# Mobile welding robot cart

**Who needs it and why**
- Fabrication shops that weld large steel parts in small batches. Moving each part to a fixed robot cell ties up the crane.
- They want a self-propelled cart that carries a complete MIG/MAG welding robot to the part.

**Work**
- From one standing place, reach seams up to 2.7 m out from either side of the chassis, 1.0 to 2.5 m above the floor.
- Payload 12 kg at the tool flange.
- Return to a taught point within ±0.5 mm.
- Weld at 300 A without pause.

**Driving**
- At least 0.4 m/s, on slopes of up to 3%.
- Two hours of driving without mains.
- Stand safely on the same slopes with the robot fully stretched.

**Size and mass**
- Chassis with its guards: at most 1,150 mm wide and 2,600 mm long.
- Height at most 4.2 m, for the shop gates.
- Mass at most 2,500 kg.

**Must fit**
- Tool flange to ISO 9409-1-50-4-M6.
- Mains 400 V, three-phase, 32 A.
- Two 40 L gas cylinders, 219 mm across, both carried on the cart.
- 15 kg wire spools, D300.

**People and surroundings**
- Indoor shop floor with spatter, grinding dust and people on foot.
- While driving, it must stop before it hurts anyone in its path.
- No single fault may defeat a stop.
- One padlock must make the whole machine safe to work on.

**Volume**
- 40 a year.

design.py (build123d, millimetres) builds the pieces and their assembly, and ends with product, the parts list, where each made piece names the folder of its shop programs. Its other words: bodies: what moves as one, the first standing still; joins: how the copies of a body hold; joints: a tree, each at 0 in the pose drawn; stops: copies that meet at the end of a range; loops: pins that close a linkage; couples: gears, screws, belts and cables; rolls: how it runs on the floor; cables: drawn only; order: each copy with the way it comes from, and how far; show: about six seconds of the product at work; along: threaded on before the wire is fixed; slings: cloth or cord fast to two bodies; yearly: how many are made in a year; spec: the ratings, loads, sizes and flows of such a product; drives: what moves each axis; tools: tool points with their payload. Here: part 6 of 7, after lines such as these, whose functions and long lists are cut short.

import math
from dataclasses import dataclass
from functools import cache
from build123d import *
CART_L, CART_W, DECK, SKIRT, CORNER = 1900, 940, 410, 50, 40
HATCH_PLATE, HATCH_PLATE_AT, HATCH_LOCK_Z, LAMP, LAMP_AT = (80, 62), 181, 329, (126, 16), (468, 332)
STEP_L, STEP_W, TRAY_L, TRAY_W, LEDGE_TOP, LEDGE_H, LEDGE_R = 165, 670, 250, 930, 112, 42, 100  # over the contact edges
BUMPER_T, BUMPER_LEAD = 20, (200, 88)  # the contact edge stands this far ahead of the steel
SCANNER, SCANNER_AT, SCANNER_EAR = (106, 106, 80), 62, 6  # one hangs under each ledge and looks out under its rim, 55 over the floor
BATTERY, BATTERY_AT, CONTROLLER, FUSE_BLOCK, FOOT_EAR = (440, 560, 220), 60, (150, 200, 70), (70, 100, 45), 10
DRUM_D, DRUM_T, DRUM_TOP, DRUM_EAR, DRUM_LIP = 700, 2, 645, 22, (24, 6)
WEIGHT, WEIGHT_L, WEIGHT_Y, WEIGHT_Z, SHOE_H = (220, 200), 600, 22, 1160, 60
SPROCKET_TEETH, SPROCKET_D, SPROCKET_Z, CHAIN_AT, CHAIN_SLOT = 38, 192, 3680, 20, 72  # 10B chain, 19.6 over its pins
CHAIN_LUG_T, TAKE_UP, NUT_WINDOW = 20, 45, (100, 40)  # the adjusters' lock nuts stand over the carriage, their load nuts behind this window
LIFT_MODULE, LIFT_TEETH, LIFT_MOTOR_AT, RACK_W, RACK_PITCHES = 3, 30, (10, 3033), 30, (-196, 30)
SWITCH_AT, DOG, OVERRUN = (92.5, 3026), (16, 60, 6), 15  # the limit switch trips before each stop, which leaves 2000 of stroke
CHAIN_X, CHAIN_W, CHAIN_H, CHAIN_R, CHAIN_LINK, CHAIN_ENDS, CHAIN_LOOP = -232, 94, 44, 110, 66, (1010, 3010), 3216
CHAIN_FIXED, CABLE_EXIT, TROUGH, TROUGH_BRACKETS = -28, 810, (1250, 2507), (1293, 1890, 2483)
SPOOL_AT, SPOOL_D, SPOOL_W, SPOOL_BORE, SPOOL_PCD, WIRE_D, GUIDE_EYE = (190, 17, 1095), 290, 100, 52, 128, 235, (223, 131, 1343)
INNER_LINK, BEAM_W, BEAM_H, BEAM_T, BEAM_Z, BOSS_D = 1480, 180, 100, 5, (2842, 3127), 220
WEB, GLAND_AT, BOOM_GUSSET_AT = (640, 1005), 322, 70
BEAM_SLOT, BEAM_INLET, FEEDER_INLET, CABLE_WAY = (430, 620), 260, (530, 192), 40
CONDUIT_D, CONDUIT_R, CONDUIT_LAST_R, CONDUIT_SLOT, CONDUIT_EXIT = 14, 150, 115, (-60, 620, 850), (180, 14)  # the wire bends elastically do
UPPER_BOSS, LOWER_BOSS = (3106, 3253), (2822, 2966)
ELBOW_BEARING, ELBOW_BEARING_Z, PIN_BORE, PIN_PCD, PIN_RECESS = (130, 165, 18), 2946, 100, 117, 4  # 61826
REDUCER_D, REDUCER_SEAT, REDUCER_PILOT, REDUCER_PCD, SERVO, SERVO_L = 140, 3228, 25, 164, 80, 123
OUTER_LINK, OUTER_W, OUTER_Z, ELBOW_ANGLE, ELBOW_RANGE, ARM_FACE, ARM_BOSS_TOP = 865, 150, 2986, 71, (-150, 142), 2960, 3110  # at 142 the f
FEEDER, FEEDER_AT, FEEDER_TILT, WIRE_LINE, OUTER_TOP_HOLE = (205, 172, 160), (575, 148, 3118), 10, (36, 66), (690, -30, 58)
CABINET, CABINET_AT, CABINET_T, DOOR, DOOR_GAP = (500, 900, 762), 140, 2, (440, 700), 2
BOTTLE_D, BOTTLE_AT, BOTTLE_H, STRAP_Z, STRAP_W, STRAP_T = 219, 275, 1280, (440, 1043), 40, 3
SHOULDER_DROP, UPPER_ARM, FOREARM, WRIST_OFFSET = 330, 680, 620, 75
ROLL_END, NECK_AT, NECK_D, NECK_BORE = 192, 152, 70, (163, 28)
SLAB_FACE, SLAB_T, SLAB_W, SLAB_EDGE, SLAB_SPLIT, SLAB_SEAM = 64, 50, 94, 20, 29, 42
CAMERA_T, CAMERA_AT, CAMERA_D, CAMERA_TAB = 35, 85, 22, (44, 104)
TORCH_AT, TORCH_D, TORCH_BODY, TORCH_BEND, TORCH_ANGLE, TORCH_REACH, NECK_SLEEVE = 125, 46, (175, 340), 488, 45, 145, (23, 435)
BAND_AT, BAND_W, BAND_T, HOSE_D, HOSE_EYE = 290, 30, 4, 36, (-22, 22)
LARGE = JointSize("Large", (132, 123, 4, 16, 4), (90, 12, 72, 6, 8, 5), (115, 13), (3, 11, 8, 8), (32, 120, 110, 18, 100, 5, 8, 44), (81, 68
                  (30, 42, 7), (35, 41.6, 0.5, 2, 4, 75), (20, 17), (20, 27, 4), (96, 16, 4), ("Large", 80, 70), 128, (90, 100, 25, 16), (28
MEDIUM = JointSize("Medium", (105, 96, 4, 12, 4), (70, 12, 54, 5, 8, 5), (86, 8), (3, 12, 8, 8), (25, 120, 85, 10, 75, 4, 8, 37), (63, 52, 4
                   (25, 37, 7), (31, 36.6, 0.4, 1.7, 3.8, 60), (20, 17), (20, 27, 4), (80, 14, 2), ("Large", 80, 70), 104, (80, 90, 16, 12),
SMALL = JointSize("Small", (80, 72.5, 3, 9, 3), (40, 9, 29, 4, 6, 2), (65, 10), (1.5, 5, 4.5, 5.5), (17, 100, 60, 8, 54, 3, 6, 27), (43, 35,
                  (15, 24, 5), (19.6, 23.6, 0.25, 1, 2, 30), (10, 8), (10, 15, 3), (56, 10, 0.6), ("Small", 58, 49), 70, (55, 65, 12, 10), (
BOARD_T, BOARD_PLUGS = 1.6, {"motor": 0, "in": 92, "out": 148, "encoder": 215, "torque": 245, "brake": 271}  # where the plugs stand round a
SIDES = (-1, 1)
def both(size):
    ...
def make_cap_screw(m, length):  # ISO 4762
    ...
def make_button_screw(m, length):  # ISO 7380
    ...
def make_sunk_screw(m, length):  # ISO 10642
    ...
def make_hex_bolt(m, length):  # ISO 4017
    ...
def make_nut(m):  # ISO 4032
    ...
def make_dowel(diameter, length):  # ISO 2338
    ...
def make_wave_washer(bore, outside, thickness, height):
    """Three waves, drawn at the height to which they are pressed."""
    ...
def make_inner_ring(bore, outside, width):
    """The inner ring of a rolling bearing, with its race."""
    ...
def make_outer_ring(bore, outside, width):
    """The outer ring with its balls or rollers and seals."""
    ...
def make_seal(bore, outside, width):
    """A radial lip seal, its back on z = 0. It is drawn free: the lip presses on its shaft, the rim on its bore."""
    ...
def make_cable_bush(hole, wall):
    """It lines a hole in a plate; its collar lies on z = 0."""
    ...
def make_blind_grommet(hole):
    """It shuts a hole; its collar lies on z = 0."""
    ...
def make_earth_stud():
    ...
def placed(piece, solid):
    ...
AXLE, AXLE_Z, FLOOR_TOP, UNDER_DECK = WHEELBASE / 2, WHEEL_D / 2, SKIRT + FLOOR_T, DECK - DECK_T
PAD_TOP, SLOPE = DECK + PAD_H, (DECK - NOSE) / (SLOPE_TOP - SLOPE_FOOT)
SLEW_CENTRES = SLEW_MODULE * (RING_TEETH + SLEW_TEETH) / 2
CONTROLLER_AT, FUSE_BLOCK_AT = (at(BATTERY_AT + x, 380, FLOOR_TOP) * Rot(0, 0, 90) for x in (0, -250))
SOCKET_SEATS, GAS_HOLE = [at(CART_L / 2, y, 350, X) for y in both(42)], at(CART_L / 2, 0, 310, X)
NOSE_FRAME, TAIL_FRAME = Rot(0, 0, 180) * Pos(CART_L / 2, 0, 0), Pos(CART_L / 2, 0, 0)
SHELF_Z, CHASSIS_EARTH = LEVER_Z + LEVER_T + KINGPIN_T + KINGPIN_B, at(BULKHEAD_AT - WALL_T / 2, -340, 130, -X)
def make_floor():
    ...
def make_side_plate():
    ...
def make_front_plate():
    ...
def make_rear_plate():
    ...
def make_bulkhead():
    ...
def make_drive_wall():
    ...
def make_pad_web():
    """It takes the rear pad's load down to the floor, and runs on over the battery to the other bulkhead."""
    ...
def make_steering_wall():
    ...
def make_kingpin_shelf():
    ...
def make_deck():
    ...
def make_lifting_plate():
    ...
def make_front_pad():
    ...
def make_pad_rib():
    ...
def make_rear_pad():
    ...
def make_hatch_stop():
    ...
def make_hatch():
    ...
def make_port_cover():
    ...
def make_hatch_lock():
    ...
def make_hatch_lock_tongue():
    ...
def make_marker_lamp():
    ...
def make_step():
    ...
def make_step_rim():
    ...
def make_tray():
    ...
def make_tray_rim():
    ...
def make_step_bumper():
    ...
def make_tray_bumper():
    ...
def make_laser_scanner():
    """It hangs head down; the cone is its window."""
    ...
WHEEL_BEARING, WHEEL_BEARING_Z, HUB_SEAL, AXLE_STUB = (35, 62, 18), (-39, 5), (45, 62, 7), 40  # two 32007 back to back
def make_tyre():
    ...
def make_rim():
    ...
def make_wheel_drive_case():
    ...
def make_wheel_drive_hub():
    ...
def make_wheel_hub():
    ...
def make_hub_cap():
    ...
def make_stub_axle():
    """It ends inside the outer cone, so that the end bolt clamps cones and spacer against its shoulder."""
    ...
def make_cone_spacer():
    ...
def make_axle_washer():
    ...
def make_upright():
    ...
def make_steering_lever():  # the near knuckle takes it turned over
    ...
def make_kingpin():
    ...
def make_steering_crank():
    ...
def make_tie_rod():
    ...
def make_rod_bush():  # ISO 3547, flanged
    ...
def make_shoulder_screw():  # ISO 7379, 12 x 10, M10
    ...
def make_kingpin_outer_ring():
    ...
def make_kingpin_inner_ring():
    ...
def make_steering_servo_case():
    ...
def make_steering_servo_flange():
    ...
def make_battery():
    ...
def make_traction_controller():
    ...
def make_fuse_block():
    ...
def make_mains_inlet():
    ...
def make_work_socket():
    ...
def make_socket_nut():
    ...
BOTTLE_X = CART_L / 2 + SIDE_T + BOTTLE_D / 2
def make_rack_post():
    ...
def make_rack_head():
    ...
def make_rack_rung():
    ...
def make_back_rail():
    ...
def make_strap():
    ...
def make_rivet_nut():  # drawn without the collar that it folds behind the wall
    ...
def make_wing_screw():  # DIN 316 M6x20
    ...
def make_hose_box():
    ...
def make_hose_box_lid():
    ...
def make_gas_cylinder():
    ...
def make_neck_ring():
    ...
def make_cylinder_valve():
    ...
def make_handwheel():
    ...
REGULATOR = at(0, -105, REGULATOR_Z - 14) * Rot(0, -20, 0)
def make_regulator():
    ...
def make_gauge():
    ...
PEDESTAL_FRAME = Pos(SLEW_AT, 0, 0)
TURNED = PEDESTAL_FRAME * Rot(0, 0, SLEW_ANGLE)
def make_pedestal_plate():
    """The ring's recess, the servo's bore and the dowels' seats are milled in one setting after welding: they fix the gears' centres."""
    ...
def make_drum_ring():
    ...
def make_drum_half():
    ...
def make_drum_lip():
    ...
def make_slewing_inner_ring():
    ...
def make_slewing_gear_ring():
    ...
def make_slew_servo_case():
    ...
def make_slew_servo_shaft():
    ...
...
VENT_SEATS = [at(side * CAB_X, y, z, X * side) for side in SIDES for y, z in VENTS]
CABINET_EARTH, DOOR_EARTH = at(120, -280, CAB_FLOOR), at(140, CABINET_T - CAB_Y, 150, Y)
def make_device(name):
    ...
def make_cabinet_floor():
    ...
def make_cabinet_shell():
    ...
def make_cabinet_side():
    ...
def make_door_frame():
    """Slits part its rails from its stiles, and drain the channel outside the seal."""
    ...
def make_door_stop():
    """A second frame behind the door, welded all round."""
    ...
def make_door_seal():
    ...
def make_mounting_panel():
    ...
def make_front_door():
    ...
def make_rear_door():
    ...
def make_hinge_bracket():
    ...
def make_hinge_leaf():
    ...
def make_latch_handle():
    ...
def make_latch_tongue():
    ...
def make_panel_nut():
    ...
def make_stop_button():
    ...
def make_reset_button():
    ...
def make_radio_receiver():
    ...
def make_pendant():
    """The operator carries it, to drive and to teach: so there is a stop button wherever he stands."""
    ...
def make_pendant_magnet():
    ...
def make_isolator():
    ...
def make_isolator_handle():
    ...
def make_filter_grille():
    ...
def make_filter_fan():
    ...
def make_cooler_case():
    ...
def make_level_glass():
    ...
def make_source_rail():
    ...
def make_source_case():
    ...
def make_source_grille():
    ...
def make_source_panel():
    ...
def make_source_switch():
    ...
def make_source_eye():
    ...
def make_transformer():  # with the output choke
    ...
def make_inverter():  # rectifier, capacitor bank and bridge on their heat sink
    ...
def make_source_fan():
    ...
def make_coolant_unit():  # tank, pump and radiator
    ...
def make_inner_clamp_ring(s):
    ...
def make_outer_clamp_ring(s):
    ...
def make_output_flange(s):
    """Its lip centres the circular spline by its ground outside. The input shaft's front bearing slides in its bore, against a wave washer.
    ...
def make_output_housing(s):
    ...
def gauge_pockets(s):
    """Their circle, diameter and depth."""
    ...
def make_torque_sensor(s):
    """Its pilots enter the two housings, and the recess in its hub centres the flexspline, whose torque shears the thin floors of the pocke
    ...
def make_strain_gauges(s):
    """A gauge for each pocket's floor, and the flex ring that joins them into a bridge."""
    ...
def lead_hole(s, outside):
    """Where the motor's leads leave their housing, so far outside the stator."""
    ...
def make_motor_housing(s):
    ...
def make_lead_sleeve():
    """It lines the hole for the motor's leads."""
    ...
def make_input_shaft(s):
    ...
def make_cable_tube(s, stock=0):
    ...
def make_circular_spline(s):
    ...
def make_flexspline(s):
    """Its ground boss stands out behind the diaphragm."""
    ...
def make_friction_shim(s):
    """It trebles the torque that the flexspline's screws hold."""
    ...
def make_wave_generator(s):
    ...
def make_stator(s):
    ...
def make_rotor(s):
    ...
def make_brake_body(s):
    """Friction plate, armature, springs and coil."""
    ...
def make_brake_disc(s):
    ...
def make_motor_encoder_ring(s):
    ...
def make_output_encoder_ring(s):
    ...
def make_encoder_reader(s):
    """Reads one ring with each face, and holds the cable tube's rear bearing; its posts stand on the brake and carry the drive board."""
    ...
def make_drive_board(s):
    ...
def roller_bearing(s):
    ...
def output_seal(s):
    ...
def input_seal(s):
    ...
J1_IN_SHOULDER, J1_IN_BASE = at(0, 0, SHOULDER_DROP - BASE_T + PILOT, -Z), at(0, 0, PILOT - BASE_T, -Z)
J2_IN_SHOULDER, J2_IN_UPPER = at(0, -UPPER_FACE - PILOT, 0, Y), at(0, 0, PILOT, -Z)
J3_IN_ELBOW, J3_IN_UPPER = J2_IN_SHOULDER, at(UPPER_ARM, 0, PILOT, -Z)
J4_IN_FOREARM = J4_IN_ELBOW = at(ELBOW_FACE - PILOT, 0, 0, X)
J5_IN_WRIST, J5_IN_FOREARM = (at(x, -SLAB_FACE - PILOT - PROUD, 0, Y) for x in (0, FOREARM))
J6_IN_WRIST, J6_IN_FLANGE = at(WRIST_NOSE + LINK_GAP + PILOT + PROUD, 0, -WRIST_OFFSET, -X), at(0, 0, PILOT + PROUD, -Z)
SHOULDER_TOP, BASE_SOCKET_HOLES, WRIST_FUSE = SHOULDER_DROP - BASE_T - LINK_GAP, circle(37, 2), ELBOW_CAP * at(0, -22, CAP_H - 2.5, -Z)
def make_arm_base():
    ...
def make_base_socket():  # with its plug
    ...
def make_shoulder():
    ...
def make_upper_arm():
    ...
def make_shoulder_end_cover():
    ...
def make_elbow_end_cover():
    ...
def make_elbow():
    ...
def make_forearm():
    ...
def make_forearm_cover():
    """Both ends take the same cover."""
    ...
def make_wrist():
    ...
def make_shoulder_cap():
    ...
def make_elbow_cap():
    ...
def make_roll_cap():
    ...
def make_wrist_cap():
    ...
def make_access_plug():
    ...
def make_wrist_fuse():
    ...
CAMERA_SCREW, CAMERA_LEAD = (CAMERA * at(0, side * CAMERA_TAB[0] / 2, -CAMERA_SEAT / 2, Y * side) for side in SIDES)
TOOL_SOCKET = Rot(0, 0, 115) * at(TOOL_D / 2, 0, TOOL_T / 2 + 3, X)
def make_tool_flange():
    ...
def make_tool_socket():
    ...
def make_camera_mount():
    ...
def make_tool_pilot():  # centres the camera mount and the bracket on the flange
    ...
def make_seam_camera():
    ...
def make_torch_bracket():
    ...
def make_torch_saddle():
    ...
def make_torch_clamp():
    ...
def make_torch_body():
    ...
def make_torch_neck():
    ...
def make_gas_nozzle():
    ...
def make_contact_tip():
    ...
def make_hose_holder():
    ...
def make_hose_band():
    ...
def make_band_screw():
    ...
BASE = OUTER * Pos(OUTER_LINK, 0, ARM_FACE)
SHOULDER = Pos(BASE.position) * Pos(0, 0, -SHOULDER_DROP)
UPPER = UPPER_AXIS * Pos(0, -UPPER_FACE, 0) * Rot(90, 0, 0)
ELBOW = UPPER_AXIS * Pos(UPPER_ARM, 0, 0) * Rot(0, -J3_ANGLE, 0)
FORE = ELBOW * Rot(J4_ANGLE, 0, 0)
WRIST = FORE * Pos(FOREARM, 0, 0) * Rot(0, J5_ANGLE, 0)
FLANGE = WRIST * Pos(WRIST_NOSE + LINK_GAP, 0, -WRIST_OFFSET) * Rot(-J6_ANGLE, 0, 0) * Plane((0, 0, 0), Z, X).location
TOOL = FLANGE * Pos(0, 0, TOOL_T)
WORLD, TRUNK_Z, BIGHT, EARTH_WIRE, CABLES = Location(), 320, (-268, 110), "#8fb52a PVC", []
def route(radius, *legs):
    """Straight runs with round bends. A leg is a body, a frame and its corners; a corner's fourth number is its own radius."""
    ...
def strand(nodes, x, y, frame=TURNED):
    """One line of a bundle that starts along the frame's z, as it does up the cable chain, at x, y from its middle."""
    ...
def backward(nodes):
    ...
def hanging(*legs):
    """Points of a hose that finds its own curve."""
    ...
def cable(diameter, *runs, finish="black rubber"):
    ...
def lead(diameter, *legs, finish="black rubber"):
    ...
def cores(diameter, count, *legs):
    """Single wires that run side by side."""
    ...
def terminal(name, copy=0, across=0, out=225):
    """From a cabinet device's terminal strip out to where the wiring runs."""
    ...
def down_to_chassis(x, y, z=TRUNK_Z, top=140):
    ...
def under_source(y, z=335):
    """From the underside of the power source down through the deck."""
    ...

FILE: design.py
def wire_cabinet():
    lead(15, ("cart", SOCKET_SEATS[0], (0, 0, -20), (0, 0, -90)), ("cart", WORLD, (520, -150, 335)), reverse(down_to_chassis(35, 0, 335, 50)), ("cart", CABINET_FRAME, (205, -60, 50), (205, 350, 50), (205, 350, 488)))
    lead(15, ("cart", CABINET_FRAME, (222, 380, 488), (222, 380, 30), (222, -260, 30)), reverse(terminal("Contactor", 2, -10, 260)))
    lead(15, terminal("Contactor", 2, 10, 190), ("cart", CABINET_FRAME, (-20, -190, 240), (80, -190, 240)), reverse(terminal("Contactor", 3, -10, 190)))
    lead(15, terminal("Contactor", 3, 10), down_to_chassis(15, -18, 338), reverse(under_source(-42, 338)))
    lead(15, under_source(42, 350), ("cart", SOCKET_SEATS[1], (0, 0, -20)))
    for ends in ((("Contactor", 2, 0), ("Breaker", 0, -12)), (("Arm supply", 0, 40), ("Arm breaker", 0, -8))):
        lead(12, terminal(*ends[0], 200), reverse(terminal(*ends[1], 200)))
    pairs = [(("Breaker", 0, 12), ("Mains filter", 0, -24)), (("Mains filter", 0, -8), ("Contactor", 0, -10)), (("Contactor", 0, 10), ("Contactor", 1, -10)), (("Logic breaker", 0, 8), ("Logic supply", 0, -20)),
             (("Contactor", 1, 0), ("Arm supply", 0, -40)), *((("Contactor", 1, 10), ("Servo drive", k, -20)) for k in range(3)), (("Logic supply", 0, 10), ("Branch fuses", 0, 15)),
             *((("Branch fuses", 0, 4), ("Servo drive", k, -13)) for k in range(3))]
    for k, ends in enumerate(pairs):
        lead(7, terminal(*ends[0], 215 + 8 * k), reverse(terminal(*ends[1], 215 + 8 * k)))
    pairs = [(("Branch fuses", 0, -5), ("Safety relay", 0, 12)), *((("Safety relay", 0, -12), ("Contactor", k, -17)) for k in range(4)), *((("Safety relay", 0, -4), ("Servo drive", k, 0)) for k in range(3)),
             *((("Servo drive", k, 8), ("Servo drive", k + 1, -8)) for k in range(2)), (("Branch fuses", 0, -9), ("Bus gateway", 0, 6))]
    for k, ends in enumerate(pairs):
        lead(4, terminal(*ends[0], 280 + 5 * k), reverse(terminal(*ends[1], 280 + 5 * k)), finish="grey PVC")
    for k, (diameter, *ends) in enumerate(((7, ("Mains filter", 0, 24), ("Charger", 0, -25)), (7, ("Branch fuses", 0, 8), ("Arm controller", 0, -120)), (7, ("Branch fuses", 0, 1), ("Vision computer", 0, -60)),
                                           (5, ("Servo drive", 2, 8), ("Arm controller", 0, -60)), (5, ("Bus gateway", 0, -6), ("Arm controller", 0, -90)), (5, ("Safety relay", 0, 8), ("Arm controller", 0, -30)))):
        lead(diameter, terminal(*ends[0], 250), ("cart", CABINET_FRAME, *((90 + 12 * k, y, 45) for y in both(250))), reverse(terminal(*ends[1], 250)), finish="grey PVC")
    lead(5, terminal("Arm controller", 0, 60, 260), reverse(terminal("Vision computer", 0, 60, 260)), finish="grey PVC")
    for k, seat in enumerate(DOOR_CONTROLS.values()):
        lead(5, ("rear door", CABINET_FRAME * Rot(0, 0, 180) * seat, (0, 0, -40), (0, 0, -70 - 6 * k), (150 - seat.position.X, 0, -70 - 6 * k)),
             ("cart", CABINET_FRAME, (-190, 330 - 6 * k, 45), (60 + 6 * k, 250, 45), (60 + 6 * k, -250, 45)), reverse(terminal("Safety relay", 0, 4 - 6 * k, 250)), finish="grey PVC")
    for seat in VENT_SEATS[4:6]:
        side = math.copysign(1, seat.position.Y)
        cores(2, 2, ("cart", CABINET_FRAME * seat, (0, -59, -50), (0, -59, -62)), ("cart", CABINET_FRAME, (188, side * 240, 560), (188, side * 240, 45), (170, -240, 45)), reverse(terminal("Branch fuses", 0, -13, 240)))


def wire_earth():
    """From the earth bar, where the mains cable's earth ends, to a stud on each part that a hand can touch."""
    def earth(across, *legs):
        lead(4.5, terminal("Earth bar", 0, across, 200), *legs, finish=EARTH_WIRE)

    earth(-28, reverse(terminal("Contactor", 2, 18, 200)))
    earth(-17, down_to_chassis(35, -30, 310), ("cart", WORLD, (330, -340, 310)), ("cart", CHASSIS_EARTH, (0, 0, 65), (0, 0, 16)))
    earth(-6, down_to_chassis(-5, -45, 300), ("cart", WORLD, (-410, -195, 300)), ("cart", TURNED, (-40, 20, 300)), ("column", TURNED, (-40, 20, 740)), ("column", TURNED * COLUMN_EARTH, (0, 0, 80), (0, 0, 16)))
    earth(6, ("cart", CABINET_FRAME * CABINET_EARTH, (0, 0, 80), (0, 0, 16)))
    earth(17, ("cart", CABINET_FRAME, (170, -330, 60)), ("front door", CABINET_FRAME * DOOR_EARTH, (0, 0, 60), (0, 0, 16)))
    earth(28, ("cart", CABINET_FRAME, (75, -200, 30), (-60, 250, 30), (-170, 330, 60)), ("rear door", CABINET_FRAME * Rot(0, 0, 180) * DOOR_EARTH, (0, 0, 60), (0, 0, 16)))


def wire_chassis():
    def strip_at(across):
        return "cart", CONTROLLER_AT, (across, -91, 80), (across, -91, 150)

    def fuse(across, z):
        return "cart", FUSE_BLOCK_AT, (across, -41, 55), (across, -41, z - FLOOR_TOP)

    pole = FLOOR_TOP + BATTERY[2] - 50
    for x, finish in zip(both(60), ("red rubber", "black rubber")):
        post, end, level = BATTERY_AT + x, (BATTERY_AT + 91, 335 + x / 6), pole - x / 10
        lead(10, ("cart", WORLD, (post, BATTERY[1] / 2 + 22, level), (post, 345, level), (*end, level), (*end, FLOOR_TOP + 80)), finish=finish)
        lead(10, ("cart", WORLD, (post, BATTERY[1] / 2 + 12, pole + 14), (post, BATTERY[1] / 2 + 12, pole + 50)), reverse(fuse(x / 10 - 22, pole + 50)), finish=finish)
    lead(5, ("cart", CABINET_FRAME, (192, 385, 488), (192, 385, 70), (180, -60, 70)), down_to_chassis(22, 28, 322, 70),
         ("cart", WORLD, (BATTERY_AT + 130, 340, 322), (BATTERY_AT + 130, 340, pole), (BATTERY_AT + 130, BATTERY[1] / 2 + 12, pole)), finish="grey PVC")  # the isolator's fourth pole
    lead(9, terminal("Charger", 0, 25), ("cart", CABINET_FRAME, (-30, 225, 45)), down_to_chassis(-30, 0, 310, 45), reverse(fuse(4, 310)))
    lead(7, terminal("Logic breaker", 0, -8), down_to_chassis(-30, 30, 322), reverse(fuse(22, 322)))
    lead(5, terminal("Safety relay", 0, 16), down_to_chassis(42, 22, 345), reverse(under_source(34, 345)), finish="grey PVC")
    y, z = BUMPER_LEAD
    for x, ledge, length, corners in ((0, NOSE_FRAME, STEP_L, ((-440, -120, 305), (-440, 40, z), (-850, 40, z))), (6, TAIL_FRAME, TRAY_L, ((440, -100, 305), (440, y, z)))):
        to_edge = (-50, y + 3, z), (20, y + 3, z), (length - BUMPER_T, y, z)
        to_scanner = (-50, y - 3, z), (SCANNER_AT - 32, y - 3, z), (SCANNER_AT - 32, SCANNER[1] / 2, z)
        for aside, end in ((0, to_edge), (-6, to_scanner)):
            lead(5, terminal("Safety relay", 0, x - 18 - aside / 2), down_to_chassis(x, aside, 305), ("cart", Pos(0, aside, 0), *corners), ("cart", ledge, *end), finish="grey PVC")
    lead(5, terminal("Safety relay", 0, 0), down_to_chassis(10, 40, 322), ("cart", WORLD, (CABINET_AT + 10, 380, 322)), reverse(strip_at(0)), finish="grey PVC")
    for x, corner, end in ((25, (450, -20), reverse(under_source(10, 310))), (-12, (CABINET_AT - 12, 350), reverse(strip_at(-18)))):
        lead(6, terminal("Arm controller", 0, 4 * x, 250), ("cart", CABINET_FRAME, (x, 250, 60), (x, -125, 60), (x, -125, -100)), ("cart", WORLD, (*corner, 310)), end, finish="grey PVC")
    for side, across in zip(SIDES, (20, 38)):
        lead(10, strip_at(across), ("cart", WORLD, (-250, 380 + across, 235), (-350, 280 + across, 235), (-480, 280 + across, 235), (-640, side * 130, 235), (-AXLE + 46 + 50, side * 130, AXLE_Z), (-AXLE + 46, side * 130, AXLE_Z)))
    lead(8, strip_at(56), ("cart", WORLD, (340, 436, 230), (480, 200, 230), (AXLE - 110, 0, 150), (AXLE - 55, 0, 150)))
    for x in both(LAMP_AT[0]):
        for side in SIDES:
            cores(2, 2, terminal("Branch fuses", 0, -16), down_to_chassis(x / 40, 25 + 5 * side, 328), ("cart", WORLD, (CABINET_AT + 0.45 * x, side * 395, 320), (x, side * 395, 320), (x, side * 420, LAMP_AT[1]), (x, side * (CART_W / 2 - 12), LAMP_AT[1])))
    for side, over in zip(SIDES, (((972, -120, 1420), (972, -430, 1420)), ())):  # beside the gas hose to the regulators' valves; one lead passes over its cylinder's shoulder
        lead(4, terminal("Branch fuses", 0, -16), down_to_chassis(52, 3 * side - 11, 316),
             ("cart", WORLD, (450, 3 * side - 210, 312), (800 - 6 * side, 3 * side - 105, 312), (860 - 4 * side, 6.5 * side, 310), (CART_L / 2 + 40, 6.5 * side, 310), (CART_L / 2 + 40, 6.5 * side, 950), *over),
             ("cart", Pos(BOTTLE_X, side * BOTTLE_AT, LEDGE_TOP) * REGULATOR, (0, -70, -47), (0, -50, -47)), finish="grey PVC")
    lead(10, terminal("Servo drive", 0, 20), down_to_chassis(-10, -35, 365), ("cart", PEDESTAL_FRAME, (SLEW_CENTRES + 70, 120, 365), (SLEW_CENTRES + 70, 120, PAD_TOP - 160), (SLEW_CENTRES, 120, PAD_TOP - 160), (SLEW_CENTRES, 57, PAD_TOP - 160)), finish="orange PUR")


def wire_boom():
    """The bundle runs through the slewing ring, up the cable chain, along the lower beam and through the elbow's hollow pin.
    Under the slewing ring it hangs in a free bight, so that 1.2 m take the twist. At the elbow nothing grips it for 1.9 m, from the beam's inlet to the outer link's far side."""
    run, top, low, outer = (CHAIN_X, CHAIN_FIXED), CHAIN_LOOP + CHAIN_R, BEAM_Z[0] + BEAM_H / 2, OUTER_Z + BEAM_H / 2
    below = route(62, ("column", TURNED, (*run, CHAIN_ENDS[0] - 60), (*run, CABLE_EXIT), (0, CHAIN_FIXED, CABLE_EXIT), (0, CHAIN_FIXED, DRUM_TOP)),
                  ("cart", TURNED, (0, CHAIN_FIXED, BIGHT[1], 100), (0, *BIGHT, 100), (0, BIGHT[0], TRUNK_Z)), ("cart", WORLD, (-410, -150, TRUNK_Z), (-40, -150, TRUNK_Z)))
    chain = route(62, ("column", TURNED, (*run, CHAIN_ENDS[0]), (*run, top, CHAIN_R), (CHAIN_X, CHAIN_MOVING, top, CHAIN_R)),
                  ("carriage", TURNED, (CHAIN_X, CHAIN_MOVING, CHAIN_ENDS[1]), (CHAIN_X, CHAIN_MOVING, low), (0, -BEAM_INLET - 18, low), (0, -370, low)))
    elbow = route(70, ("carriage", TURNED, (0, -760, low), (16, -1100, 2880), (16, 13 - INNER_LINK, 2880)), ("outer link", OUTER, (11, 17, 3045), (200, 42, 3014), (300, 20, 3025)))
    feeder = route(45, ("outer link", OUTER, (380, 0, outer), (FEEDER_INLET[0] - 55, 0, outer), (*FEEDER_INLET, outer), (*FEEDER_INLET, FEEDER_AT[2] + 12)))
    slots = [round_z(11.6, 30 + 60 * k, 0)[:2] for k in range(6)]

    def to_chain(diameter, slot, *legs):
        return route(3 * diameter, *legs) + backward(strand(below, *slot))

    def from_source(y):
        return under_source(y), ("cart", WORLD, (450, 2 * y - 110, 335), (20, y / 2 - 150, TRUNK_Z))

    def from_cabinet(x, y, *device):
        return terminal(*device), down_to_chassis(x, y), ("cart", WORLD, (20, y / 2 - 150, TRUNK_Z))

    regulator = Pos(BOTTLE_X, BOTTLE_AT, LEDGE_TOP) * REGULATOR
    gas = ("cart", regulator, (0, 0, -70), (0, 0, -110)), ("cart", WORLD, (1010, 50, 1250), (CART_L / 2 + 40, 0, 950), (CART_L / 2 + 40, 0, 830)), ("cart", WORLD, (CART_L / 2 + 40, 0, 310), (860, 0, 310), (800, -100, 330), (450, -190, 335), (20, -165, TRUNK_Z))
    for diameter, slot, legs, finish in ((15, (0, 0), from_source(0), "black rubber"), (8, slots[0], from_source(22), "black rubber"), (8, slots[1], from_source(-22), "black rubber"),
                                         (8, slots[2], gas, "black rubber"), (6, slots[3], from_source(-32), "black rubber")):
        cable(diameter, to_chain(diameter, slot, *legs), strand(chain + elbow + feeder, *slot), finish=finish)
    for diameter, slot, aside, legs in ((12, (11.5, -8.5), 3, from_cabinet(-20, 10, "Arm breaker", 0, 8)), (6, slots[4], -6, from_cabinet(-20, -12, "Bus gateway", 0, 0))):
        cable(diameter, to_chain(diameter, slot, *legs), strand(chain + elbow, *slot),
              route(40, ("outer link", OUTER, (420, aside - 25, outer), (OUTER_LINK - 150, aside, outer), (OUTER_LINK, aside, ARM_FACE + 118), (OUTER_LINK, aside, ARM_FACE + 40))))
    x, y, z = CHAIN_X + 16, CHAIN_MOVING - 12, CARRIAGE_EARTH.position.Z
    cable(4.5, to_chain(4.5, (16, 12), *from_cabinet(-5, 20, "Earth bar", 0, 0)), strand(chain[:6], 16, 12),
          route(14, ("carriage", TURNED, (x, y, z + 40), (x, y, z)), ("carriage", TURNED * CARRIAGE_EARTH, (0, 0, CARRIAGE_FACE - y), (0, 0, 16))), finish=EARTH_WIRE)
    plugs = [(LIFT_MOTOR_AT[0], CARRIAGE_FACE - z, LIFT_MOTOR_AT[1] - 67) for z in (240, 280)]
    cable(10, to_chain(10, (20, 0), *from_cabinet(-35, -15, "Servo drive", 1, 20)), strand(chain, 20, 0), route(30, ("carriage", TURNED, (10, -390, low + 20), (*plugs[0][:2], low + 20), plugs[0])))
    lead(4, ("carriage", TURNED, plugs[1], (*plugs[1][:2], BEAM_Z[0] + BEAM_H + 8), (60, -300, BEAM_Z[0] + BEAM_H + 8), (SWITCH_AT[0], CARRIAGE_FACE - 14, BEAM_Z[0] + BEAM_H + 8)), ("carriage", TURNED * SWITCH_SEAT, (0, -22, 14)))
    upper = BEAM_Z[1] + BEAM_H / 2
    cable(10, to_chain(10, (-20, 0), *from_cabinet(-45, 10, "Servo drive", 2, 20)), strand(chain, -20, 0),
          route(30, ("carriage", TURNED, (-12, -420, low), (-12, -590, low), (-12, -590, upper)), ("carriage", TURNED * ELBOW_AXIS, (-40, 140, upper), (-40, 140, UPPER_BOSS[1] + 20), (SERVO / 2 + 16, 56, UPPER_BOSS[1] + 20), (SERVO / 2 + 12, 0, UPPER_BOSS[1] + 35))))

    eye = (GUIDE_EYE[0], GUIDE_EYE[1] - 3)
    cable(1.2, hanging(("column", TURNED, (SPOOL_AT[0] + SPOOL_W / 2, SPOOL_AT[1] + WIRE_D / 2, SPOOL_AT[2]), (*eye, GUIDE_EYE[2] - 18))), finish="nickel")
    # The wire's conduit is one length from the spool's guide to the back of the feeder.
    # Its bow is 2.2 m long, for the top of the lift, and its end rises out of the outer link to come in line with the rolls
    # It turns aside right behind the inlet, so that the upper beam passes it when the boom is folded.
    (x, near, far), inlet = CONDUIT_SLOT, OUTER * FEEDER_FRAME * WIRE_INLET
    cable(CONDUIT_D, route(0, ("column", TURNED, (*eye, GUIDE_EYE[2] + 18), (*eye, GUIDE_EYE[2] + 60))),
          hanging(("column", TURNED, (240, 140, 1700), (320, 135, 2230)), ("carriage", TURNED, (400, -20, 2535), (462, -230, 2765), (458, -318, 2920), (398, -342, 3050), (280, -335, 3147))),
          route(CONDUIT_R, ("carriage", TURNED, (BEAM_W / 2 + 30, -GLAND_AT, upper)), ("carriage", TURNED, (BEAM_W / 2 + 20, -GLAND_AT, upper))),
          route(CONDUIT_R, ("carriage", TURNED, (BEAM_W / 2 + 160, -GLAND_AT, upper), (x, -GLAND_AT, upper), (x, -near - 20, upper), (x, -far - 10, 2860), (-65, 60 - INNER_LINK, 2860)),
                ("outer link", OUTER, (15, -32, 3005), (160, -15, 3070)), ("outer link", inlet, (0, 0, 77, CONDUIT_LAST_R), (0, 0, -40)))[1:-1],
          route(0, ("outer link", inlet, (0, 0, 40), (0, 0, 20)))[1:])
    for x in both(CHAIN_AT):
        front, over = SPROCKET_Y - SPROCKET_D / 2, SPROCKET_Z + SPROCKET_D / 2
        cable(8, route(SPROCKET_D / 2, ("carriage", TURNED, (x, front, CHAIN_LUG_Z + TAKE_UP + 31)), ("column", TURNED, (x, front, over), (x, WEIGHT_Y, over)), ("counterweight", TURNED, (x, WEIGHT_Y, WEIGHT_Z + WEIGHT_L + 40))), finish="grey steel")


def reverse(leg):
    return *leg[:2], *leg[:1:-1]


def round_z(radius, angle, z):
    return radius * math.cos(math.radians(angle)), radius * math.sin(math.radians(angle)), z


def on_plug(s, plug):
    return round_z(s.board[1] / 2 - 3, BOARD_PLUGS[plug], s["board"] + BOARD_T + (3 if s is SMALL else 10))


def through_tube(s, body, frame, plug="in"):
    """From a drive board's plug through the module's cable tube to the output face."""
    return body, frame, on_plug(s, plug), (0, 0, s["board"] + BOARD_T + (6 if s is SMALL else 14)), (0, 0, 0)


def round_board(s, start, end, beside):
    """Round a drive board's edge, from one angle to another."""
    steps = max(round(abs(end - start) / 20), 1)
    return [round_z(s.board[1] / 2 + beside, start + (end - start) * k / steps, s["board"] + BOARD_T + 2) for k in range(steps + 1)]


def board_plug(s, body, frame, plug, angle):
    """From a drive board's plug out over its edge, and round to that angle."""
    return body, frame, round_z(s.board[1] / 2 - 3, BOARD_PLUGS[plug], s["board"] + BOARD_T + 2), *round_board(s, BOARD_PLUGS[plug], angle, 3.5)


def wire_arm():
    j1, j2, j3 = (LARGE, "shoulder", SHOULDER * J1_IN_SHOULDER), (LARGE, "shoulder", SHOULDER * J2_IN_SHOULDER), (MEDIUM, "elbow", ELBOW * J3_IN_ELBOW)
    j4, j5, j6 = (SMALL, "forearm", FORE * J4_IN_FOREARM), (SMALL, "wrist", WRIST * J5_IN_WRIST), (SMALL, "wrist", WRIST * J6_IN_WRIST)
    for s, body, frame in (j1, j2, j3, j4, j5, j6):
        stator, edge, hole, board = s.motor[0] / 2, s.board[1] / 2, lead_hole(s, 0).position.Z, s["board"]

        def into(plug):
            return round_z(edge + 2, BOARD_PLUGS[plug], board + 6), round_z(edge - 4.5, BOARD_PLUGS[plug], board + 6)

        def up_to(plug, radius, z):
            return *(round_z(r, BOARD_PLUGS[plug], z + rise) for r, rise in ((radius, 0), (radius, 2), (edge + 2, 3))), *into(plug)

        cores(1.4 if s is SMALL else 1.9, 3, (body, frame, (stator - 3, 0, hole), (stator + 6, 0, hole), (stator + 6, 0, board - 8), (edge + 3.5, 0, board + 3.5), (edge - 3, 0, board + 3.5)))
        lead(1, (body, frame, (gauge_pockets(s)[0] / 2, 0, s["motor"] + 1.5), (stator - 1.2, 0, s["motor"] + 1.5), (stator - 1.2, 0, hole), (stator + 5.2, -0.5, hole), (stator + 5.2, -3, board - 8),
                 *round_board(s, 345, BOARD_PLUGS["torque"] + 15, 2), *into("torque")), finish="red PVC")
        cores(1, 2, (body, frame, *up_to("brake", s.brake[0] / 2 - 2, s["encoder"])))
        lead(1.5, (body, frame, *up_to("encoder", edge - 8, s["reader"])), finish="grey PVC")
    cores(4.5, 3, ("outer link", BASE, (0, 0, -12)), reverse(through_tube(*j1)))
    cores(4.5, 3, (*j1[1:], on_plug(LARGE, "out")), ("shoulder", SHOULDER, (15, 56, 100), (24, 62, 0)), (*j2[1:], on_plug(LARGE, "in")))
    cores(4.5, 3, through_tube(*j2, "out"), ("upper arm", UPPER, (0, 0, 36), (UPPER_ARM, 0, 36)), reverse(through_tube(*j3)))
    cores(2.2, 3, (*j3[1:], on_plug(MEDIUM, "out")), ("elbow", ELBOW * WRIST_FUSE, (-38, 0, 4.5), (-18, 0, 4.5)))
    cores(2.2, 3, ("elbow", ELBOW * WRIST_FUSE, (18, 0, 4.5), (41, 0, 4.5)), ("elbow", ELBOW, (45, 0, 10), (58, 0, 0)), reverse(through_tube(*j4)))
    cores(2.2, 3, board_plug(*j4, "out", 180), ("forearm", FORE, (NECK_BORE[0], -33, 0), *((x, -SLAB_FACE - 38, 0) for x in (NECK_BORE[0], FOREARM))), reverse(through_tube(*j5)))
    cores(2.2, 3, board_plug(*j5, "out", 90), ("wrist", WRIST, (-9, 14, -31), (-12, 10, -WRIST_OFFSET + 32)), reverse(board_plug(*j6, "in", -90)))
    cores(2.2, 3, through_tube(*j6, "out"), ("tool", FLANGE, (0, 0, TOOL_SOCKET.position.Z)), ("tool", FLANGE * TOOL_SOCKET, (0, 0, -10)))
    lead(4, ("tool", FLANGE * TOOL_SOCKET, (0, 0, 1), (0, 0, 16)), ("tool", TOOL, (12, 54, 0)), ("tool", TOOL * CAMERA_LEAD, (0, 0, 16), (0, 0, (CAMERA_D - CAMERA_TAB[0]) / 2)))
    cable(HOSE_D, route(0, ("outer link", OUTER * FEEDER_FRAME * TORCH_SOCKET, (0, 0, 34), (0, 0, 55))),
          hanging(("outer link", WORLD, (71, -1629, 3102), (143, -1708, 2996), (106, -1755, 2835)), ("shoulder", WORLD, (-48, -1750, 2421), (3, -1739, 2122)), ("upper arm", WORLD, (145, -1770, 1868), (329, -1790, 1801), (517, -1810, 1905)),
                  ("forearm", WORLD, (612, -1830, 2150)), ("forearm", FORE, (BAND_AT, *HOSE_EYE)), ("wrist", WORLD, (751, -1830, 2515))),
          route(0, ("tool", TOOL, (TORCH_AT, 0, TORCH_BODY[0] - 90), (TORCH_AT, 0, TORCH_BODY[0]))))


wire_cabinet()
wire_earth()
wire_chassis()
wire_boom()
wire_arm()

if __name__ == "__main__":
    assembly = Compound(children=[
        *placed("Floor", make_floor()),  # Floor
        *placed("Side plate", make_side_plate()),  # Side plate
        *placed("Front plate", make_front_plate()),  # Front plate
        *placed("Rear plate", make_rear_plate()),  # Rear plate
        *placed("Bulkhead", make_bulkhead()),  # Bulkhead
        *placed("Drive wall", make_drive_wall()),  # Drive wall
        *placed("Pad web", make_pad_web()),  # Pad web
        *placed("Steering wall", make_steering_wall()),  # Steering wall
        *placed("Kingpin shelf", make_kingpin_shelf()),  # Kingpin shelf
        *placed("Deck", make_deck()),  # Deck
        *placed("Lifting plate", make_lifting_plate()),  # Lifting plate
        *placed("Pad rib", make_pad_rib()),  # Pad rib
        *placed("Front pad", make_front_pad()),  # Front pad
        *placed("Rear pad", make_rear_pad()),  # Rear pad
        *placed("Hatch stop", make_hatch_stop()),  # Hatch stop
        *placed("Hatch", make_hatch()),  # Hatch
        *placed("Hatch lock", make_hatch_lock()),  # Hatch lock
        *placed("Port cover", make_port_cover()),  # Port cover
        *placed("Step", make_step()),  # Step
        *placed("Step rim", make_step_rim()),  # Step rim
        *placed("Tray", make_tray()),  # Tray
        *placed("Tray rim", make_tray_rim()),  # Tray rim
        *placed("Rack post", make_rack_post()),  # Rack post
        *placed("Rack head", make_rack_head()),  # Rack head
        *placed("Rack rung", make_rack_rung()),  # Rack rung
        *placed("Back rail", make_back_rail()),  # Back rail
        *placed("Strap", make_strap()),  # Strap
        *placed("Hose box", make_hose_box()),  # Hose box
        *placed("Hose box lid", make_hose_box_lid()),  # Hose box lid
        *placed("Step bumper", make_step_bumper()),  # Step bumper
        *placed("Tray bumper", make_tray_bumper()),  # Tray bumper
        *placed("Laser scanner", make_laser_scanner()),  # Laser scanner
        *placed("Stub axle", make_stub_axle()),  # Stub axle
        *placed("Upright", make_upright()),  # Upright
        *placed("Steering lever", make_steering_lever()),  # Steering lever
        *placed("Wheel bearing inner ring", make_inner_ring(*WHEEL_BEARING)),  # Wheel bearing inner ring
        *placed("Wheel bearing outer ring", make_outer_ring(*WHEEL_BEARING)),  # Wheel bearing outer ring
        *placed("Cone spacer", make_cone_spacer()),  # Cone spacer
        *placed("Axle washer", make_axle_washer()),  # Axle washer
        *placed("Hub seal", make_seal(*HUB_SEAL)),  # Hub seal
        *placed("Wheel hub", make_wheel_hub()),  # Wheel hub
        *placed("Kingpin", make_kingpin()),  # Kingpin
        *placed("Steering crank", make_steering_crank()),  # Steering crank
        *placed("Tie rod", make_tie_rod()),  # Tie rod
        *placed("Marker lamp", make_marker_lamp()),  # Marker lamp
        *placed("Tyre", make_tyre()),  # Tyre
        *placed("Rim", make_rim()),  # Rim
        *placed("Hub cap", make_hub_cap()),  # Hub cap
        *placed("Wheel drive case", make_wheel_drive_case()),  # Wheel drive case
        *placed("Wheel drive hub", make_wheel_drive_hub()),  # Wheel drive hub
        *placed("Rod bush", make_rod_bush()),  # Rod bush
        *placed("Rivet nut", make_rivet_nut()),  # Rivet nut
        *placed("Shoulder screw", make_shoulder_screw()),  # Shoulder screw
        *placed("Kingpin inner ring", make_kingpin_inner_ring()),  # Kingpin inner ring
        *placed("Kingpin outer ring", make_kingpin_outer_ring()),  # Kingpin outer ring
        *placed("Steering servo case", make_steering_servo_case()),  # Steering servo case
        *placed("Steering servo flange", make_steering_servo_flange()),  # Steering servo flange
        *placed("Battery", make_battery()),  # Battery
        *placed("Traction controller", make_traction_controller()),  # Traction controller
        *placed("Fuse block", make_fuse_block()),  # Fuse block
        *placed("Mains inlet", make_mains_inlet()),  # Mains inlet
        *placed("Work socket", make_work_socket()),  # Work socket
        *placed("Socket nut", make_socket_nut()),  # Socket nut
        *placed("Wing screw", make_wing_screw()),  # Wing screw
        *placed("Gas cylinder", make_gas_cylinder()),  # Gas cylinder
        *placed("Neck ring", make_neck_ring()),  # Neck ring
        *placed("Handwheel", make_handwheel()),  # Handwheel
        *placed("Cylinder valve", make_cylinder_valve()),  # Cylinder valve
        *placed("Regulator", make_regulator()),  # Regulator
        *placed("Gauge", make_gauge()),  # Gauge
        *placed("Pedestal plate", make_pedestal_plate()),  # Pedestal plate
        *placed("Drum ring", make_drum_ring()),  # Drum ring
        *placed("Riser flange", make_riser_flange()),  # Riser flange
        *placed("Riser", make_riser()),  # Riser
        *placed("Turntable", make_turntable()),  # Turntable
        *placed("Column foot", make_column_foot()),  # Column foot
        *placed("Column back", make_column_back()),  # Column back
        *placed("Column front", make_column_front()),  # Column front

        *placed("Upper column front", make_upper_column_front()),  # Upper column front
        *placed("Column left", make_column_left()),  # Column left
        *placed("Column right", make_column_right()),  # Column right
        *placed("Weight shelf", make_weight_shelf()),  # Weight shelf
        *placed("Gusset", make_gusset()),  # Gusset
        *placed("Head frame", make_head_frame()),  # Head frame
        *placed("Weight buffer", make_weight_buffer()),  # Weight buffer
        *placed("Side ring", make_side_ring()),  # Side ring
        *placed("Sprocket bridge", make_sprocket_bridge()),  # Sprocket bridge
        *placed("Sprocket cheek", make_sprocket_cheek()),  # Sprocket cheek
        *placed("Eye pad", make_eye_pad()),  # Eye pad
        *placed("Lifting eye", make_lifting_eye()),  # Lifting eye
        *placed("Lower stop", make_lower_stop()),  # Lower stop
        *placed("Upper stop", make_upper_stop()),  # Upper stop
        *placed("Switch dog", make_switch_dog()),  # Switch dog
        *placed("Chain bracket", make_chain_bracket()),  # Chain bracket
        *placed("Wire guide", make_wire_guide()),  # Wire guide
        *placed("Drum half", make_drum_half()),  # Drum half
        *placed("Drum lip", make_drum_lip()),  # Drum lip
        *placed("Cap", make_cap()),  # Cap
        *placed("Cap left", make_cap_left()),  # Cap left
        *placed("Cap right", make_cap_right()),  # Cap right
        *placed("Trough", make_trough()),  # Trough
        *placed("Nut M6", make_nut(6)),  # Nut M6
        *placed("Nut M12", make_nut(12)),  # Nut M12
        *placed("Slewing inner ring", make_slewing_inner_ring()),  # Slewing inner ring
        *placed("Slewing gear ring", make_slewing_gear_ring()),  # Slewing gear ring
        *placed("Slew servo case", make_slew_servo_case()),  # Slew servo case
        *placed("Slew servo shaft", make_slew_servo_shaft()),  # Slew servo shaft
        *placed("Slew pinion", make_slew_pinion()),  # Slew pinion
        *placed("Slew pinion sprung half", make_slew_pinion_sprung_half()),  # Slew pinion sprung half
        *placed("Sprocket axle", make_sprocket_axle()),  # Sprocket axle
        *placed("Sprocket hub", make_sprocket_hub()),  # Sprocket hub
        *placed("Sprocket", make_sprocket()),  # Sprocket
        *placed("Rail", make_rail()),  # Rail
        *placed("Runner block", make_runner_block()),  # Runner block
        *placed("Rail tape", make_rail_tape()),  # Rail tape
        *placed("Lift rack", make_lift_rack()),  # Lift rack
        *placed("Guide bar", make_guide_bar()),  # Guide bar
        *placed("Counterweight", make_counterweight()),  # Counterweight
        *placed("Weight shoe", make_weight_shoe()),  # Weight shoe
        *placed("Weight anchor", make_weight_anchor()),  # Weight anchor
        *placed("Chain bolt", make_chain_bolt()),  # Chain bolt
        *placed("Cable chain", make_cable_chain()),  # Cable chain
        *placed("Spool brake", make_spool_brake()),  # Spool brake
        *placed("Spool hub", make_spool_hub()),  # Spool hub
        *placed("Spool nut", make_spool_nut()),  # Spool nut
        *placed("Spool", make_spool()),  # Spool
        *placed("Wire coil", make_wire_coil()),  # Wire coil
        *placed("Conduit nipple", make_conduit_nipple()),  # Conduit nipple
        *placed("Carriage plate", make_carriage_plate()),  # Carriage plate
        *placed("Carriage lip", make_carriage_lip()),  # Carriage lip
        *placed("Nut cover", make_nut_cover()),  # Nut cover
        *placed("Beam flange", make_beam_flange()),  # Beam flange
        *placed("Pierced beam flange", make_pierced_beam_flange()),  # Pierced beam flange
        *placed("Top beam flange", make_top_beam_flange()),  # Top beam flange
        *placed("Beam side", make_beam_side()),  # Beam side
        *placed("Pierced beam side", make_pierced_beam_side()),  # Pierced beam side
        *placed("Inlet beam side", make_inlet_beam_side()),  # Inlet beam side
        *placed("Boom web", make_boom_web()),  # Boom web
        *placed("Boom gusset", make_boom_gusset()),  # Boom gusset
        *placed("Upper boss", make_upper_boss()),  # Upper boss
        *placed("Lower boss", make_lower_boss()),  # Lower boss
        *placed("Boss lid", make_boss_lid()),  # Boss lid
        *placed("Chain lug", make_chain_lug()),  # Chain lug
        *placed("Stop lug", make_stop_lug()),  # Stop lug
        *placed("Chain carrier", make_chain_carrier()),  # Chain carrier
        *placed("Chain adjuster", make_chain_adjuster()),  # Chain adjuster
        *placed("Hub", make_hub()),  # Hub
        *placed("Hub lid", make_hub_lid()),  # Hub lid
        *placed("Outer top", make_outer_top()),  # Outer top
        *placed("Outer bottom", make_outer_bottom()),  # Outer bottom
        *placed("Outer side", make_outer_side()),  # Outer side
        *placed("Outer far side", make_outer_far_side()),  # Outer far side
        *placed("Arm boss", make_arm_boss()),  # Arm boss
        *placed("Arm flange", make_arm_flange()),  # Arm flange
        *placed("Arm boss lid", make_arm_boss_lid()),  # Arm boss lid
        *placed("Feeder shelf", make_feeder_shelf()),  # Feeder shelf
        *placed("Beam grommet", make_beam_grommet()),  # Beam grommet
        *placed("Elbow pin", make_elbow_pin()),  # Elbow pin
        *placed("Elbow bearing inner ring", make_inner_ring(*ELBOW_BEARING)),  # Elbow bearing inner ring
        *placed("Elbow bearing outer ring", make_outer_ring(*ELBOW_BEARING)),  # Elbow bearing outer ring
        *placed("Pin liner", make_pin_liner()),  # Pin liner
        *placed("Pin spacer", make_pin_spacer()),  # Pin spacer
        *placed("Elbow seal", make_elbow_seal()),  # Elbow seal
        *placed("Lift servo case", make_lift_servo_case()),  # Lift servo case
        *placed("Lift servo shaft", make_lift_servo_shaft()),  # Lift servo shaft
        *placed("Lift pinion", make_lift_pinion()),  # Lift pinion
        *placed("Limit switch", make_limit_switch()),  # Limit switch
        *placed("Carriage cheek", make_carriage_cheek()),  # Carriage cheek
        *placed("Reducer housing", make_reducer_housing()),  # Reducer housing
        *placed("Reducer output", make_reducer_output()),  # Reducer output
        *placed("Reducer input", make_reducer_input()),  # Reducer input
        *placed("Elbow servo case", make_elbow_servo_case()),  # Elbow servo case
        *placed("Elbow servo rotor", make_elbow_servo_rotor()),  # Elbow servo rotor
        *placed("Feeder foot", make_feeder_foot()),  # Feeder foot
        *placed("Feeder case", make_feeder_case()),  # Feeder case
        *placed("Feeder front", make_feeder_front()),  # Feeder front
        *placed("Feeder hinge", make_feeder_hinge()),  # Feeder hinge
        *placed("Torch socket", make_torch_socket()),  # Torch socket
        *placed("Feed motor", make_feed_motor()),  # Feed motor
        *placed("Feed roll", make_feed_roll()),  # Feed roll
        *placed("Cabinet floor", make_cabinet_floor()),  # Cabinet floor
        *placed("Cabinet shell", make_cabinet_shell()),  # Cabinet shell
        *placed("Cabinet side", make_cabinet_side()),  # Cabinet side
        *placed("Door frame", make_door_frame()),  # Door frame
        *placed("Door seal", make_door_seal()),  # Door seal
        *placed("Door stop", make_door_stop()),  # Door stop
        *placed("Front door", make_front_door()),  # Front door
        *placed("Rear door", make_rear_door()),  # Rear door
        *placed("Mounting panel", make_mounting_panel()),  # Mounting panel
        *placed("Blind grommet 30", make_blind_grommet(30)),  # Blind grommet 30
        *placed("Blind grommet 56", make_blind_grommet(56)),  # Blind grommet 56
        *placed("Servo drive", make_device("Servo drive")),  # Servo drive
        *placed("Arm supply", make_device("Arm supply")),  # Arm supply
        *placed("Logic supply", make_device("Logic supply")),  # Logic supply
        *placed("Logic breaker", make_device("Logic breaker")),  # Logic breaker
        *placed("Branch fuses", make_device("Branch fuses")),  # Branch fuses
        *placed("Arm breaker", make_device("Arm breaker")),  # Arm breaker
        *placed("Bus gateway", make_device("Bus gateway")),  # Bus gateway
        *placed("Earth bar", make_device("Earth bar")),  # Earth bar
        *placed("Mains filter", make_device("Mains filter")),  # Mains filter
        *placed("Breaker", make_device("Breaker")),  # Breaker
        *placed("Contactor", make_device("Contactor")),  # Contactor
        *placed("Safety relay", make_device("Safety relay")),  # Safety relay
        *placed("Arm controller", make_device("Arm controller")),  # Arm controller
        *placed("Vision computer", make_device("Vision computer")),  # Vision computer
        *placed("Charger", make_device("Charger")),  # Charger
        *placed("Hinge bracket", make_hinge_bracket()),  # Hinge bracket
        *placed("Hinge leaf", make_hinge_leaf()),  # Hinge leaf
        *placed("Latch handle", make_latch_handle()),  # Latch handle
        *placed("Latch tongue", make_latch_tongue()),  # Latch tongue
        *placed("Stop button", make_stop_button()),  # Stop button
        *placed("Reset button", make_reset_button()),  # Reset button
        *placed("Radio receiver", make_radio_receiver()),  # Radio receiver
        *placed("Pendant", make_pendant()),  # Pendant
        *placed("Pendant magnet", make_pendant_magnet()),  # Pendant magnet
        *placed("Panel nut", make_panel_nut()),  # Panel nut
        *placed("Hatch lock tongue", make_hatch_lock_tongue()),  # Hatch lock tongue
        *placed("Filter grille", make_filter_grille()),  # Filter grille
        *placed("Filter fan", make_filter_fan()),  # Filter fan
        *placed("Isolator", make_isolator()),  # Isolator
        *placed("Isolator handle", make_isolator_handle()),  # Isolator handle
        *placed("Cooler case", make_cooler_case()),  # Cooler case
        *placed("Level glass", make_level_glass()),  # Level glass
        *placed("Source rail", make_source_rail()),  # Source rail
        *placed("Source case", make_source_case()),  # Source case
        *placed("Source grille", make_source_grille()),  # Source grille
        *placed("Source panel", make_source_panel()),  # Source panel
        *placed("Source switch", make_source_switch()),  # Source switch
        *placed("Source eye", make_source_eye()),  # Source eye
        *placed("Transformer", make_transformer()),  # Transformer
        *placed("Inverter", make_inverter()),  # Inverter
        *placed("Source fan", make_source_fan()),  # Source fan
        *placed("Coolant unit", make_coolant_unit()),  # Coolant unit
        *placed("Large roller bearing inner ring", make_inner_ring(*roller_bearing(LARGE))),  # Large roller bearing inner ring
        *placed("Large roller bearing outer ring", make_outer_ring(*roller_bearing(LARGE))),  # Large roller bearing outer ring
        *placed("Large ball bearing inner ring", make_inner_ring(*LARGE.ball)),  # Large ball bearing inner ring
        *placed("Large ball bearing outer ring", make_outer_ring(*LARGE.ball)),  # Large ball bearing outer ring
        *placed("Large inner clamp ring", make_inner_clamp_ring(LARGE)),  # Large inner clamp ring
        *placed("Large outer clamp ring", make_outer_clamp_ring(LARGE)),  # Large outer clamp ring
        *placed("Large output flange", make_output_flange(LARGE)),  # Large output flange
        *placed("Large output housing", make_output_housing(LARGE)),  # Large output housing
        *placed("Large torque sensor", make_torque_sensor(LARGE)),  # Large torque sensor
        *placed("Large motor housing", make_motor_housing(LARGE)),  # Large motor housing
        *placed("Large input shaft", make_input_shaft(LARGE)),  # Large input shaft
        *placed("Large cable tube", make_cable_tube(LARGE)),  # Large cable tube
        *placed("Large circular spline", make_circular_spline(LARGE)),  # Large circular spline
        *placed("Large flexspline", make_flexspline(LARGE)),  # Large flexspline
        *placed("Large wave generator", make_wave_generator(LARGE)),  # Large wave generator
        *placed("Large stator", make_stator(LARGE)),  # Large stator
        *placed("Large rotor", make_rotor(LARGE)),  # Large rotor
        *placed("Large brake body", make_brake_body(LARGE)),  # Large brake body
        *placed("Large brake disc", make_brake_disc(LARGE)),  # Large brake disc
        *placed("Large motor encoder ring", make_motor_encoder_ring(LARGE)),  # Large motor encoder ring
        *placed("Large output encoder ring", make_output_encoder_ring(LARGE)),  # Large output encoder ring
        *placed("Large encoder reader", make_encoder_reader(LARGE)),  # Large encoder reader
        *placed("Large tube bearing inner ring", make_inner_ring(*LARGE.tube_ball)),  # Large tube bearing inner ring
        *placed("Large tube bearing outer ring", make_outer_ring(*LARGE.tube_ball)),  # Large tube bearing outer ring
        *placed("Large output seal", make_seal(*output_seal(LARGE))),  # Large output seal
        *placed("Large input seal", make_seal(*input_seal(LARGE))),  # Large input seal
        *placed("Large strain gauges", make_strain_gauges(LARGE)),  # Large strain gauges
        *placed("Large friction shim", make_friction_shim(LARGE)),  # Large friction shim
        *placed("Large wave washer", make_wave_washer(*LARGE.washer[:4])),  # Large wave washer
        *placed("Large drive board", make_drive_board(LARGE)),  # Large drive board
        *placed("Medium roller bearing inner ring", make_inner_ring(*roller_bearing(MEDIUM))),  # Medium roller bearing inner ring
        *placed("Medium roller bearing outer ring", make_outer_ring(*roller_bearing(MEDIUM))),  # Medium roller bearing outer ring
        *placed("Medium ball bearing inner ring", make_inner_ring(*MEDIUM.ball)),  # Medium ball bearing inner ring
        *placed("Medium ball bearing outer ring", make_outer_ring(*MEDIUM.ball)),  # Medium ball bearing outer ring
        *placed("Medium inner clamp ring", make_inner_clamp_ring(MEDIUM)),  # Medium inner clamp ring
        *placed("Medium outer clamp ring", make_outer_clamp_ring(MEDIUM)),  # Medium outer clamp ring
        *placed("Medium output flange", make_output_flange(MEDIUM)),  # Medium output flange
        *placed("Medium output housing", make_output_housing(MEDIUM)),  # Medium output housing
        *placed("Medium torque sensor", make_torque_sensor(MEDIUM)),  # Medium torque sensor
        *placed("Medium motor housing", make_motor_housing(MEDIUM)),  # Medium motor housing
        *placed("Medium input shaft", make_input_shaft(MEDIUM)),  # Medium input shaft
        *placed("Medium cable tube", make_cable_tube(MEDIUM)),  # Medium cable tube
        *placed("Medium circular spline", make_circular_spline(MEDIUM)),  # Medium circular spline
        *placed("Medium flexspline", make_flexspline(MEDIUM)),  # Medium flexspline
        *placed("Medium wave generator", make_wave_generator(MEDIUM)),  # Medium wave generator
        *placed("Medium stator", make_stator(MEDIUM)),  # Medium stator
        *placed("Medium rotor", make_rotor(MEDIUM)),  # Medium rotor
        *placed("Medium brake body", make_brake_body(MEDIUM)),  # Medium brake body
        *placed("Medium brake disc", make_brake_disc(MEDIUM)),  # Medium brake disc
        *placed("Medium motor encoder ring", make_motor_encoder_ring(MEDIUM)),  # Medium motor encoder ring
        *placed("Medium output seal", make_seal(*output_seal(MEDIUM))),  # Medium output seal
        *placed("Medium input seal", make_seal(*input_seal(MEDIUM))),  # Medium input seal
        *placed("Medium strain gauges", make_strain_gauges(MEDIUM)),  # Medium strain gauges
        *placed("Medium friction shim", make_friction_shim(MEDIUM)),  # Medium friction shim
        *placed("Medium wave washer", make_wave_washer(*MEDIUM.washer[:4])),  # Medium wave washer
        *placed("Small roller bearing inner ring", make_inner_ring(*roller_bearing(SMALL))),  # Small roller bearing inner ring
        *placed("Small roller bearing outer ring", make_outer_ring(*roller_bearing(SMALL))),  # Small roller bearing outer ring
        *placed("Small ball bearing inner ring", make_inner_ring(*SMALL.ball)),  # Small ball bearing inner ring
        *placed("Small ball bearing outer ring", make_outer_ring(*SMALL.ball)),  # Small ball bearing outer ring
        *placed("Small inner clamp ring", make_inner_clamp_ring(SMALL)),  # Small inner clamp ring
        *placed("Small outer clamp ring", make_outer_clamp_ring(SMALL)),  # Small outer clamp ring
        *placed("Small output flange", make_output_flange(SMALL)),  # Small output flange
        *placed("Small output housing", make_output_housing(SMALL)),  # Small output housing
        *placed("Small torque sensor", make_torque_sensor(SMALL)),  # Small torque sensor
        *placed("Small motor housing", make_motor_housing(SMALL)),  # Small motor housing
        *placed("Small input shaft", make_input_shaft(SMALL)),  # Small input shaft
        *placed("Small cable tube", make_cable_tube(SMALL)),  # Small cable tube
        *placed("Small circular spline", make_circular_spline(SMALL)),  # Small circular spline
        *placed("Small flexspline", make_flexspline(SMALL)),  # Small flexspline
        *placed("Small wave generator", make_wave_generator(SMALL)),  # Small wave generator
        *placed("Small stator", make_stator(SMALL)),  # Small stator
        *placed("Small rotor", make_rotor(SMALL)),  # Small rotor
        *placed("Small brake body", make_brake_body(SMALL)),  # Small brake body
        *placed("Small brake disc", make_brake_disc(SMALL)),  # Small brake disc
        *placed("Small motor encoder ring", make_motor_encoder_ring(SMALL)),  # Small motor encoder ring
        *placed("Small output encoder ring", make_output_encoder_ring(SMALL)),  # Small output encoder ring
        *placed("Small encoder reader", make_encoder_reader(SMALL)),  # Small encoder reader
        *placed("Small tube bearing inner ring", make_inner_ring(*SMALL.tube_ball)),  # Small tube bearing inner ring
        *placed("Small tube bearing outer ring", make_outer_ring(*SMALL.tube_ball)),  # Small tube bearing outer ring
        *placed("Small output seal", make_seal(*output_seal(SMALL))),  # Small output seal
        *placed("Small input seal", make_seal(*input_seal(SMALL))),  # Small input seal
        *placed("Small strain gauges", make_strain_gauges(SMALL)),  # Small strain gauges
        *placed("Small friction shim", make_friction_shim(SMALL)),  # Small friction shim
        *placed("Small wave washer", make_wave_washer(*SMALL.washer[:4])),  # Small wave washer
        *placed("Small drive board", make_drive_board(SMALL)),  # Small drive board
        *placed("Lead sleeve", make_lead_sleeve()),  # Lead sleeve
        *placed("Arm base", make_arm_base()),  # Arm base
        *placed("Shoulder", make_shoulder()),  # Shoulder
        *placed("Upper arm", make_upper_arm()),  # Upper arm
        *placed("Elbow", make_elbow()),  # Elbow
        *placed("Forearm", make_forearm()),  # Forearm
        *placed("Wrist", make_wrist()),  # Wrist
        *placed("Shoulder end cover", make_shoulder_end_cover()),  # Shoulder end cover
        *placed("Elbow end cover", make_elbow_end_cover()),  # Elbow end cover
        *placed("Forearm cover", make_forearm_cover()),  # Forearm cover
        *placed("Shoulder cap", make_shoulder_cap()),  # Shoulder cap
        *placed("Elbow cap", make_elbow_cap()),  # Elbow cap
        *placed("Wrist fuse", make_wrist_fuse()),  # Wrist fuse
        *placed("Roll cap", make_roll_cap()),  # Roll cap
        *placed("Wrist cap", make_wrist_cap()),  # Wrist cap
        *placed("Base socket", make_base_socket()),  # Base socket
        *placed("Tool pilot", make_tool_pilot()),  # Tool pilot
        *placed("Access plug", make_access_plug()),  # Access plug
        *placed("Tool flange", make_tool_flange()),  # Tool flange
        *placed("Tool socket", make_tool_socket()),  # Tool socket
        *placed("Camera mount", make_camera_mount()),  # Camera mount
        *placed("Seam camera", make_seam_camera()),  # Seam camera
        *placed("Torch bracket", make_torch_bracket()),  # Torch bracket
        *placed("Torch saddle", make_torch_saddle()),  # Torch saddle
        *placed("Torch clamp", make_torch_clamp()),  # Torch clamp
        *placed("Torch body", make_torch_body()),  # Torch body
        *placed("Torch neck", make_torch_neck()),  # Torch neck
        *placed("Gas nozzle", make_gas_nozzle()),  # Gas nozzle
        *placed("Contact tip", make_contact_tip()),  # Contact tip
        *placed("Hose holder", make_hose_holder()),  # Hose holder
        *placed("Hose band", make_hose_band()),  # Hose band
        *placed("Band screw", make_band_screw()),  # Band screw
        *placed("Earth stud", make_earth_stud()),  # Earth stud
        *placed("Cable bush 130x8", make_cable_bush(130, 8)),  # Cable bush 130x8
        *placed("Cap screw M8x20", make_cap_screw(8, 20)),  # Cap screw M8x20
        *placed("Hex bolt M10x25", make_hex_bolt(10, 25)),  # Hex bolt M10x25
        *placed("Cap screw M5x16", make_cap_screw(5, 16)),  # Cap screw M5x16
        *placed("Cap screw M8x25", make_cap_screw(8, 25)),  # Cap screw M8x25
        *placed("Sunk screw M6x12", make_sunk_screw(6, 12)),  # Sunk screw M6x12
        *placed("Sunk screw M4x8", make_sunk_screw(4, 8)),  # Sunk screw M4x8
        *placed("Cap screw M12x55", make_cap_screw(12, 55)),  # Cap screw M12x55
        *placed("Button screw M6x12", make_button_screw(6, 12)),  # Button screw M6x12
        *placed("Hex bolt M16x40", make_hex_bolt(16, 40)),  # Hex bolt M16x40
        *placed("Button screw M8x25", make_button_screw(8, 25)),  # Button screw M8x25
        *placed("Cap screw M6x30", make_cap_screw(6, 30)),  # Cap screw M6x30
        *placed("Dowel 8x35", make_dowel(8, 35)),  # Dowel 8x35
        *placed("Cap screw M6x16", make_cap_screw(6, 16)),  # Cap screw M6x16
        *placed("Hex bolt M10x35", make_hex_bolt(10, 35)),  # Hex bolt M10x35
        *placed("Cable bush 58x5", make_cable_bush(58, 5)),  # Cable bush 58x5
        *placed("Cap screw M4x12", make_cap_screw(4, 12)),  # Cap screw M4x12
        *placed("Cap screw M8x30", make_cap_screw(8, 30)),  # Cap screw M8x30
        *placed("Cable bush 40x6", make_cable_bush(40, 6)),  # Cable bush 40x6
        *placed("Button screw M5x12", make_button_screw(5, 12)),  # Button screw M5x12
        *placed("Cap screw M3x10", make_cap_screw(3, 10)),  # Cap screw M3x10
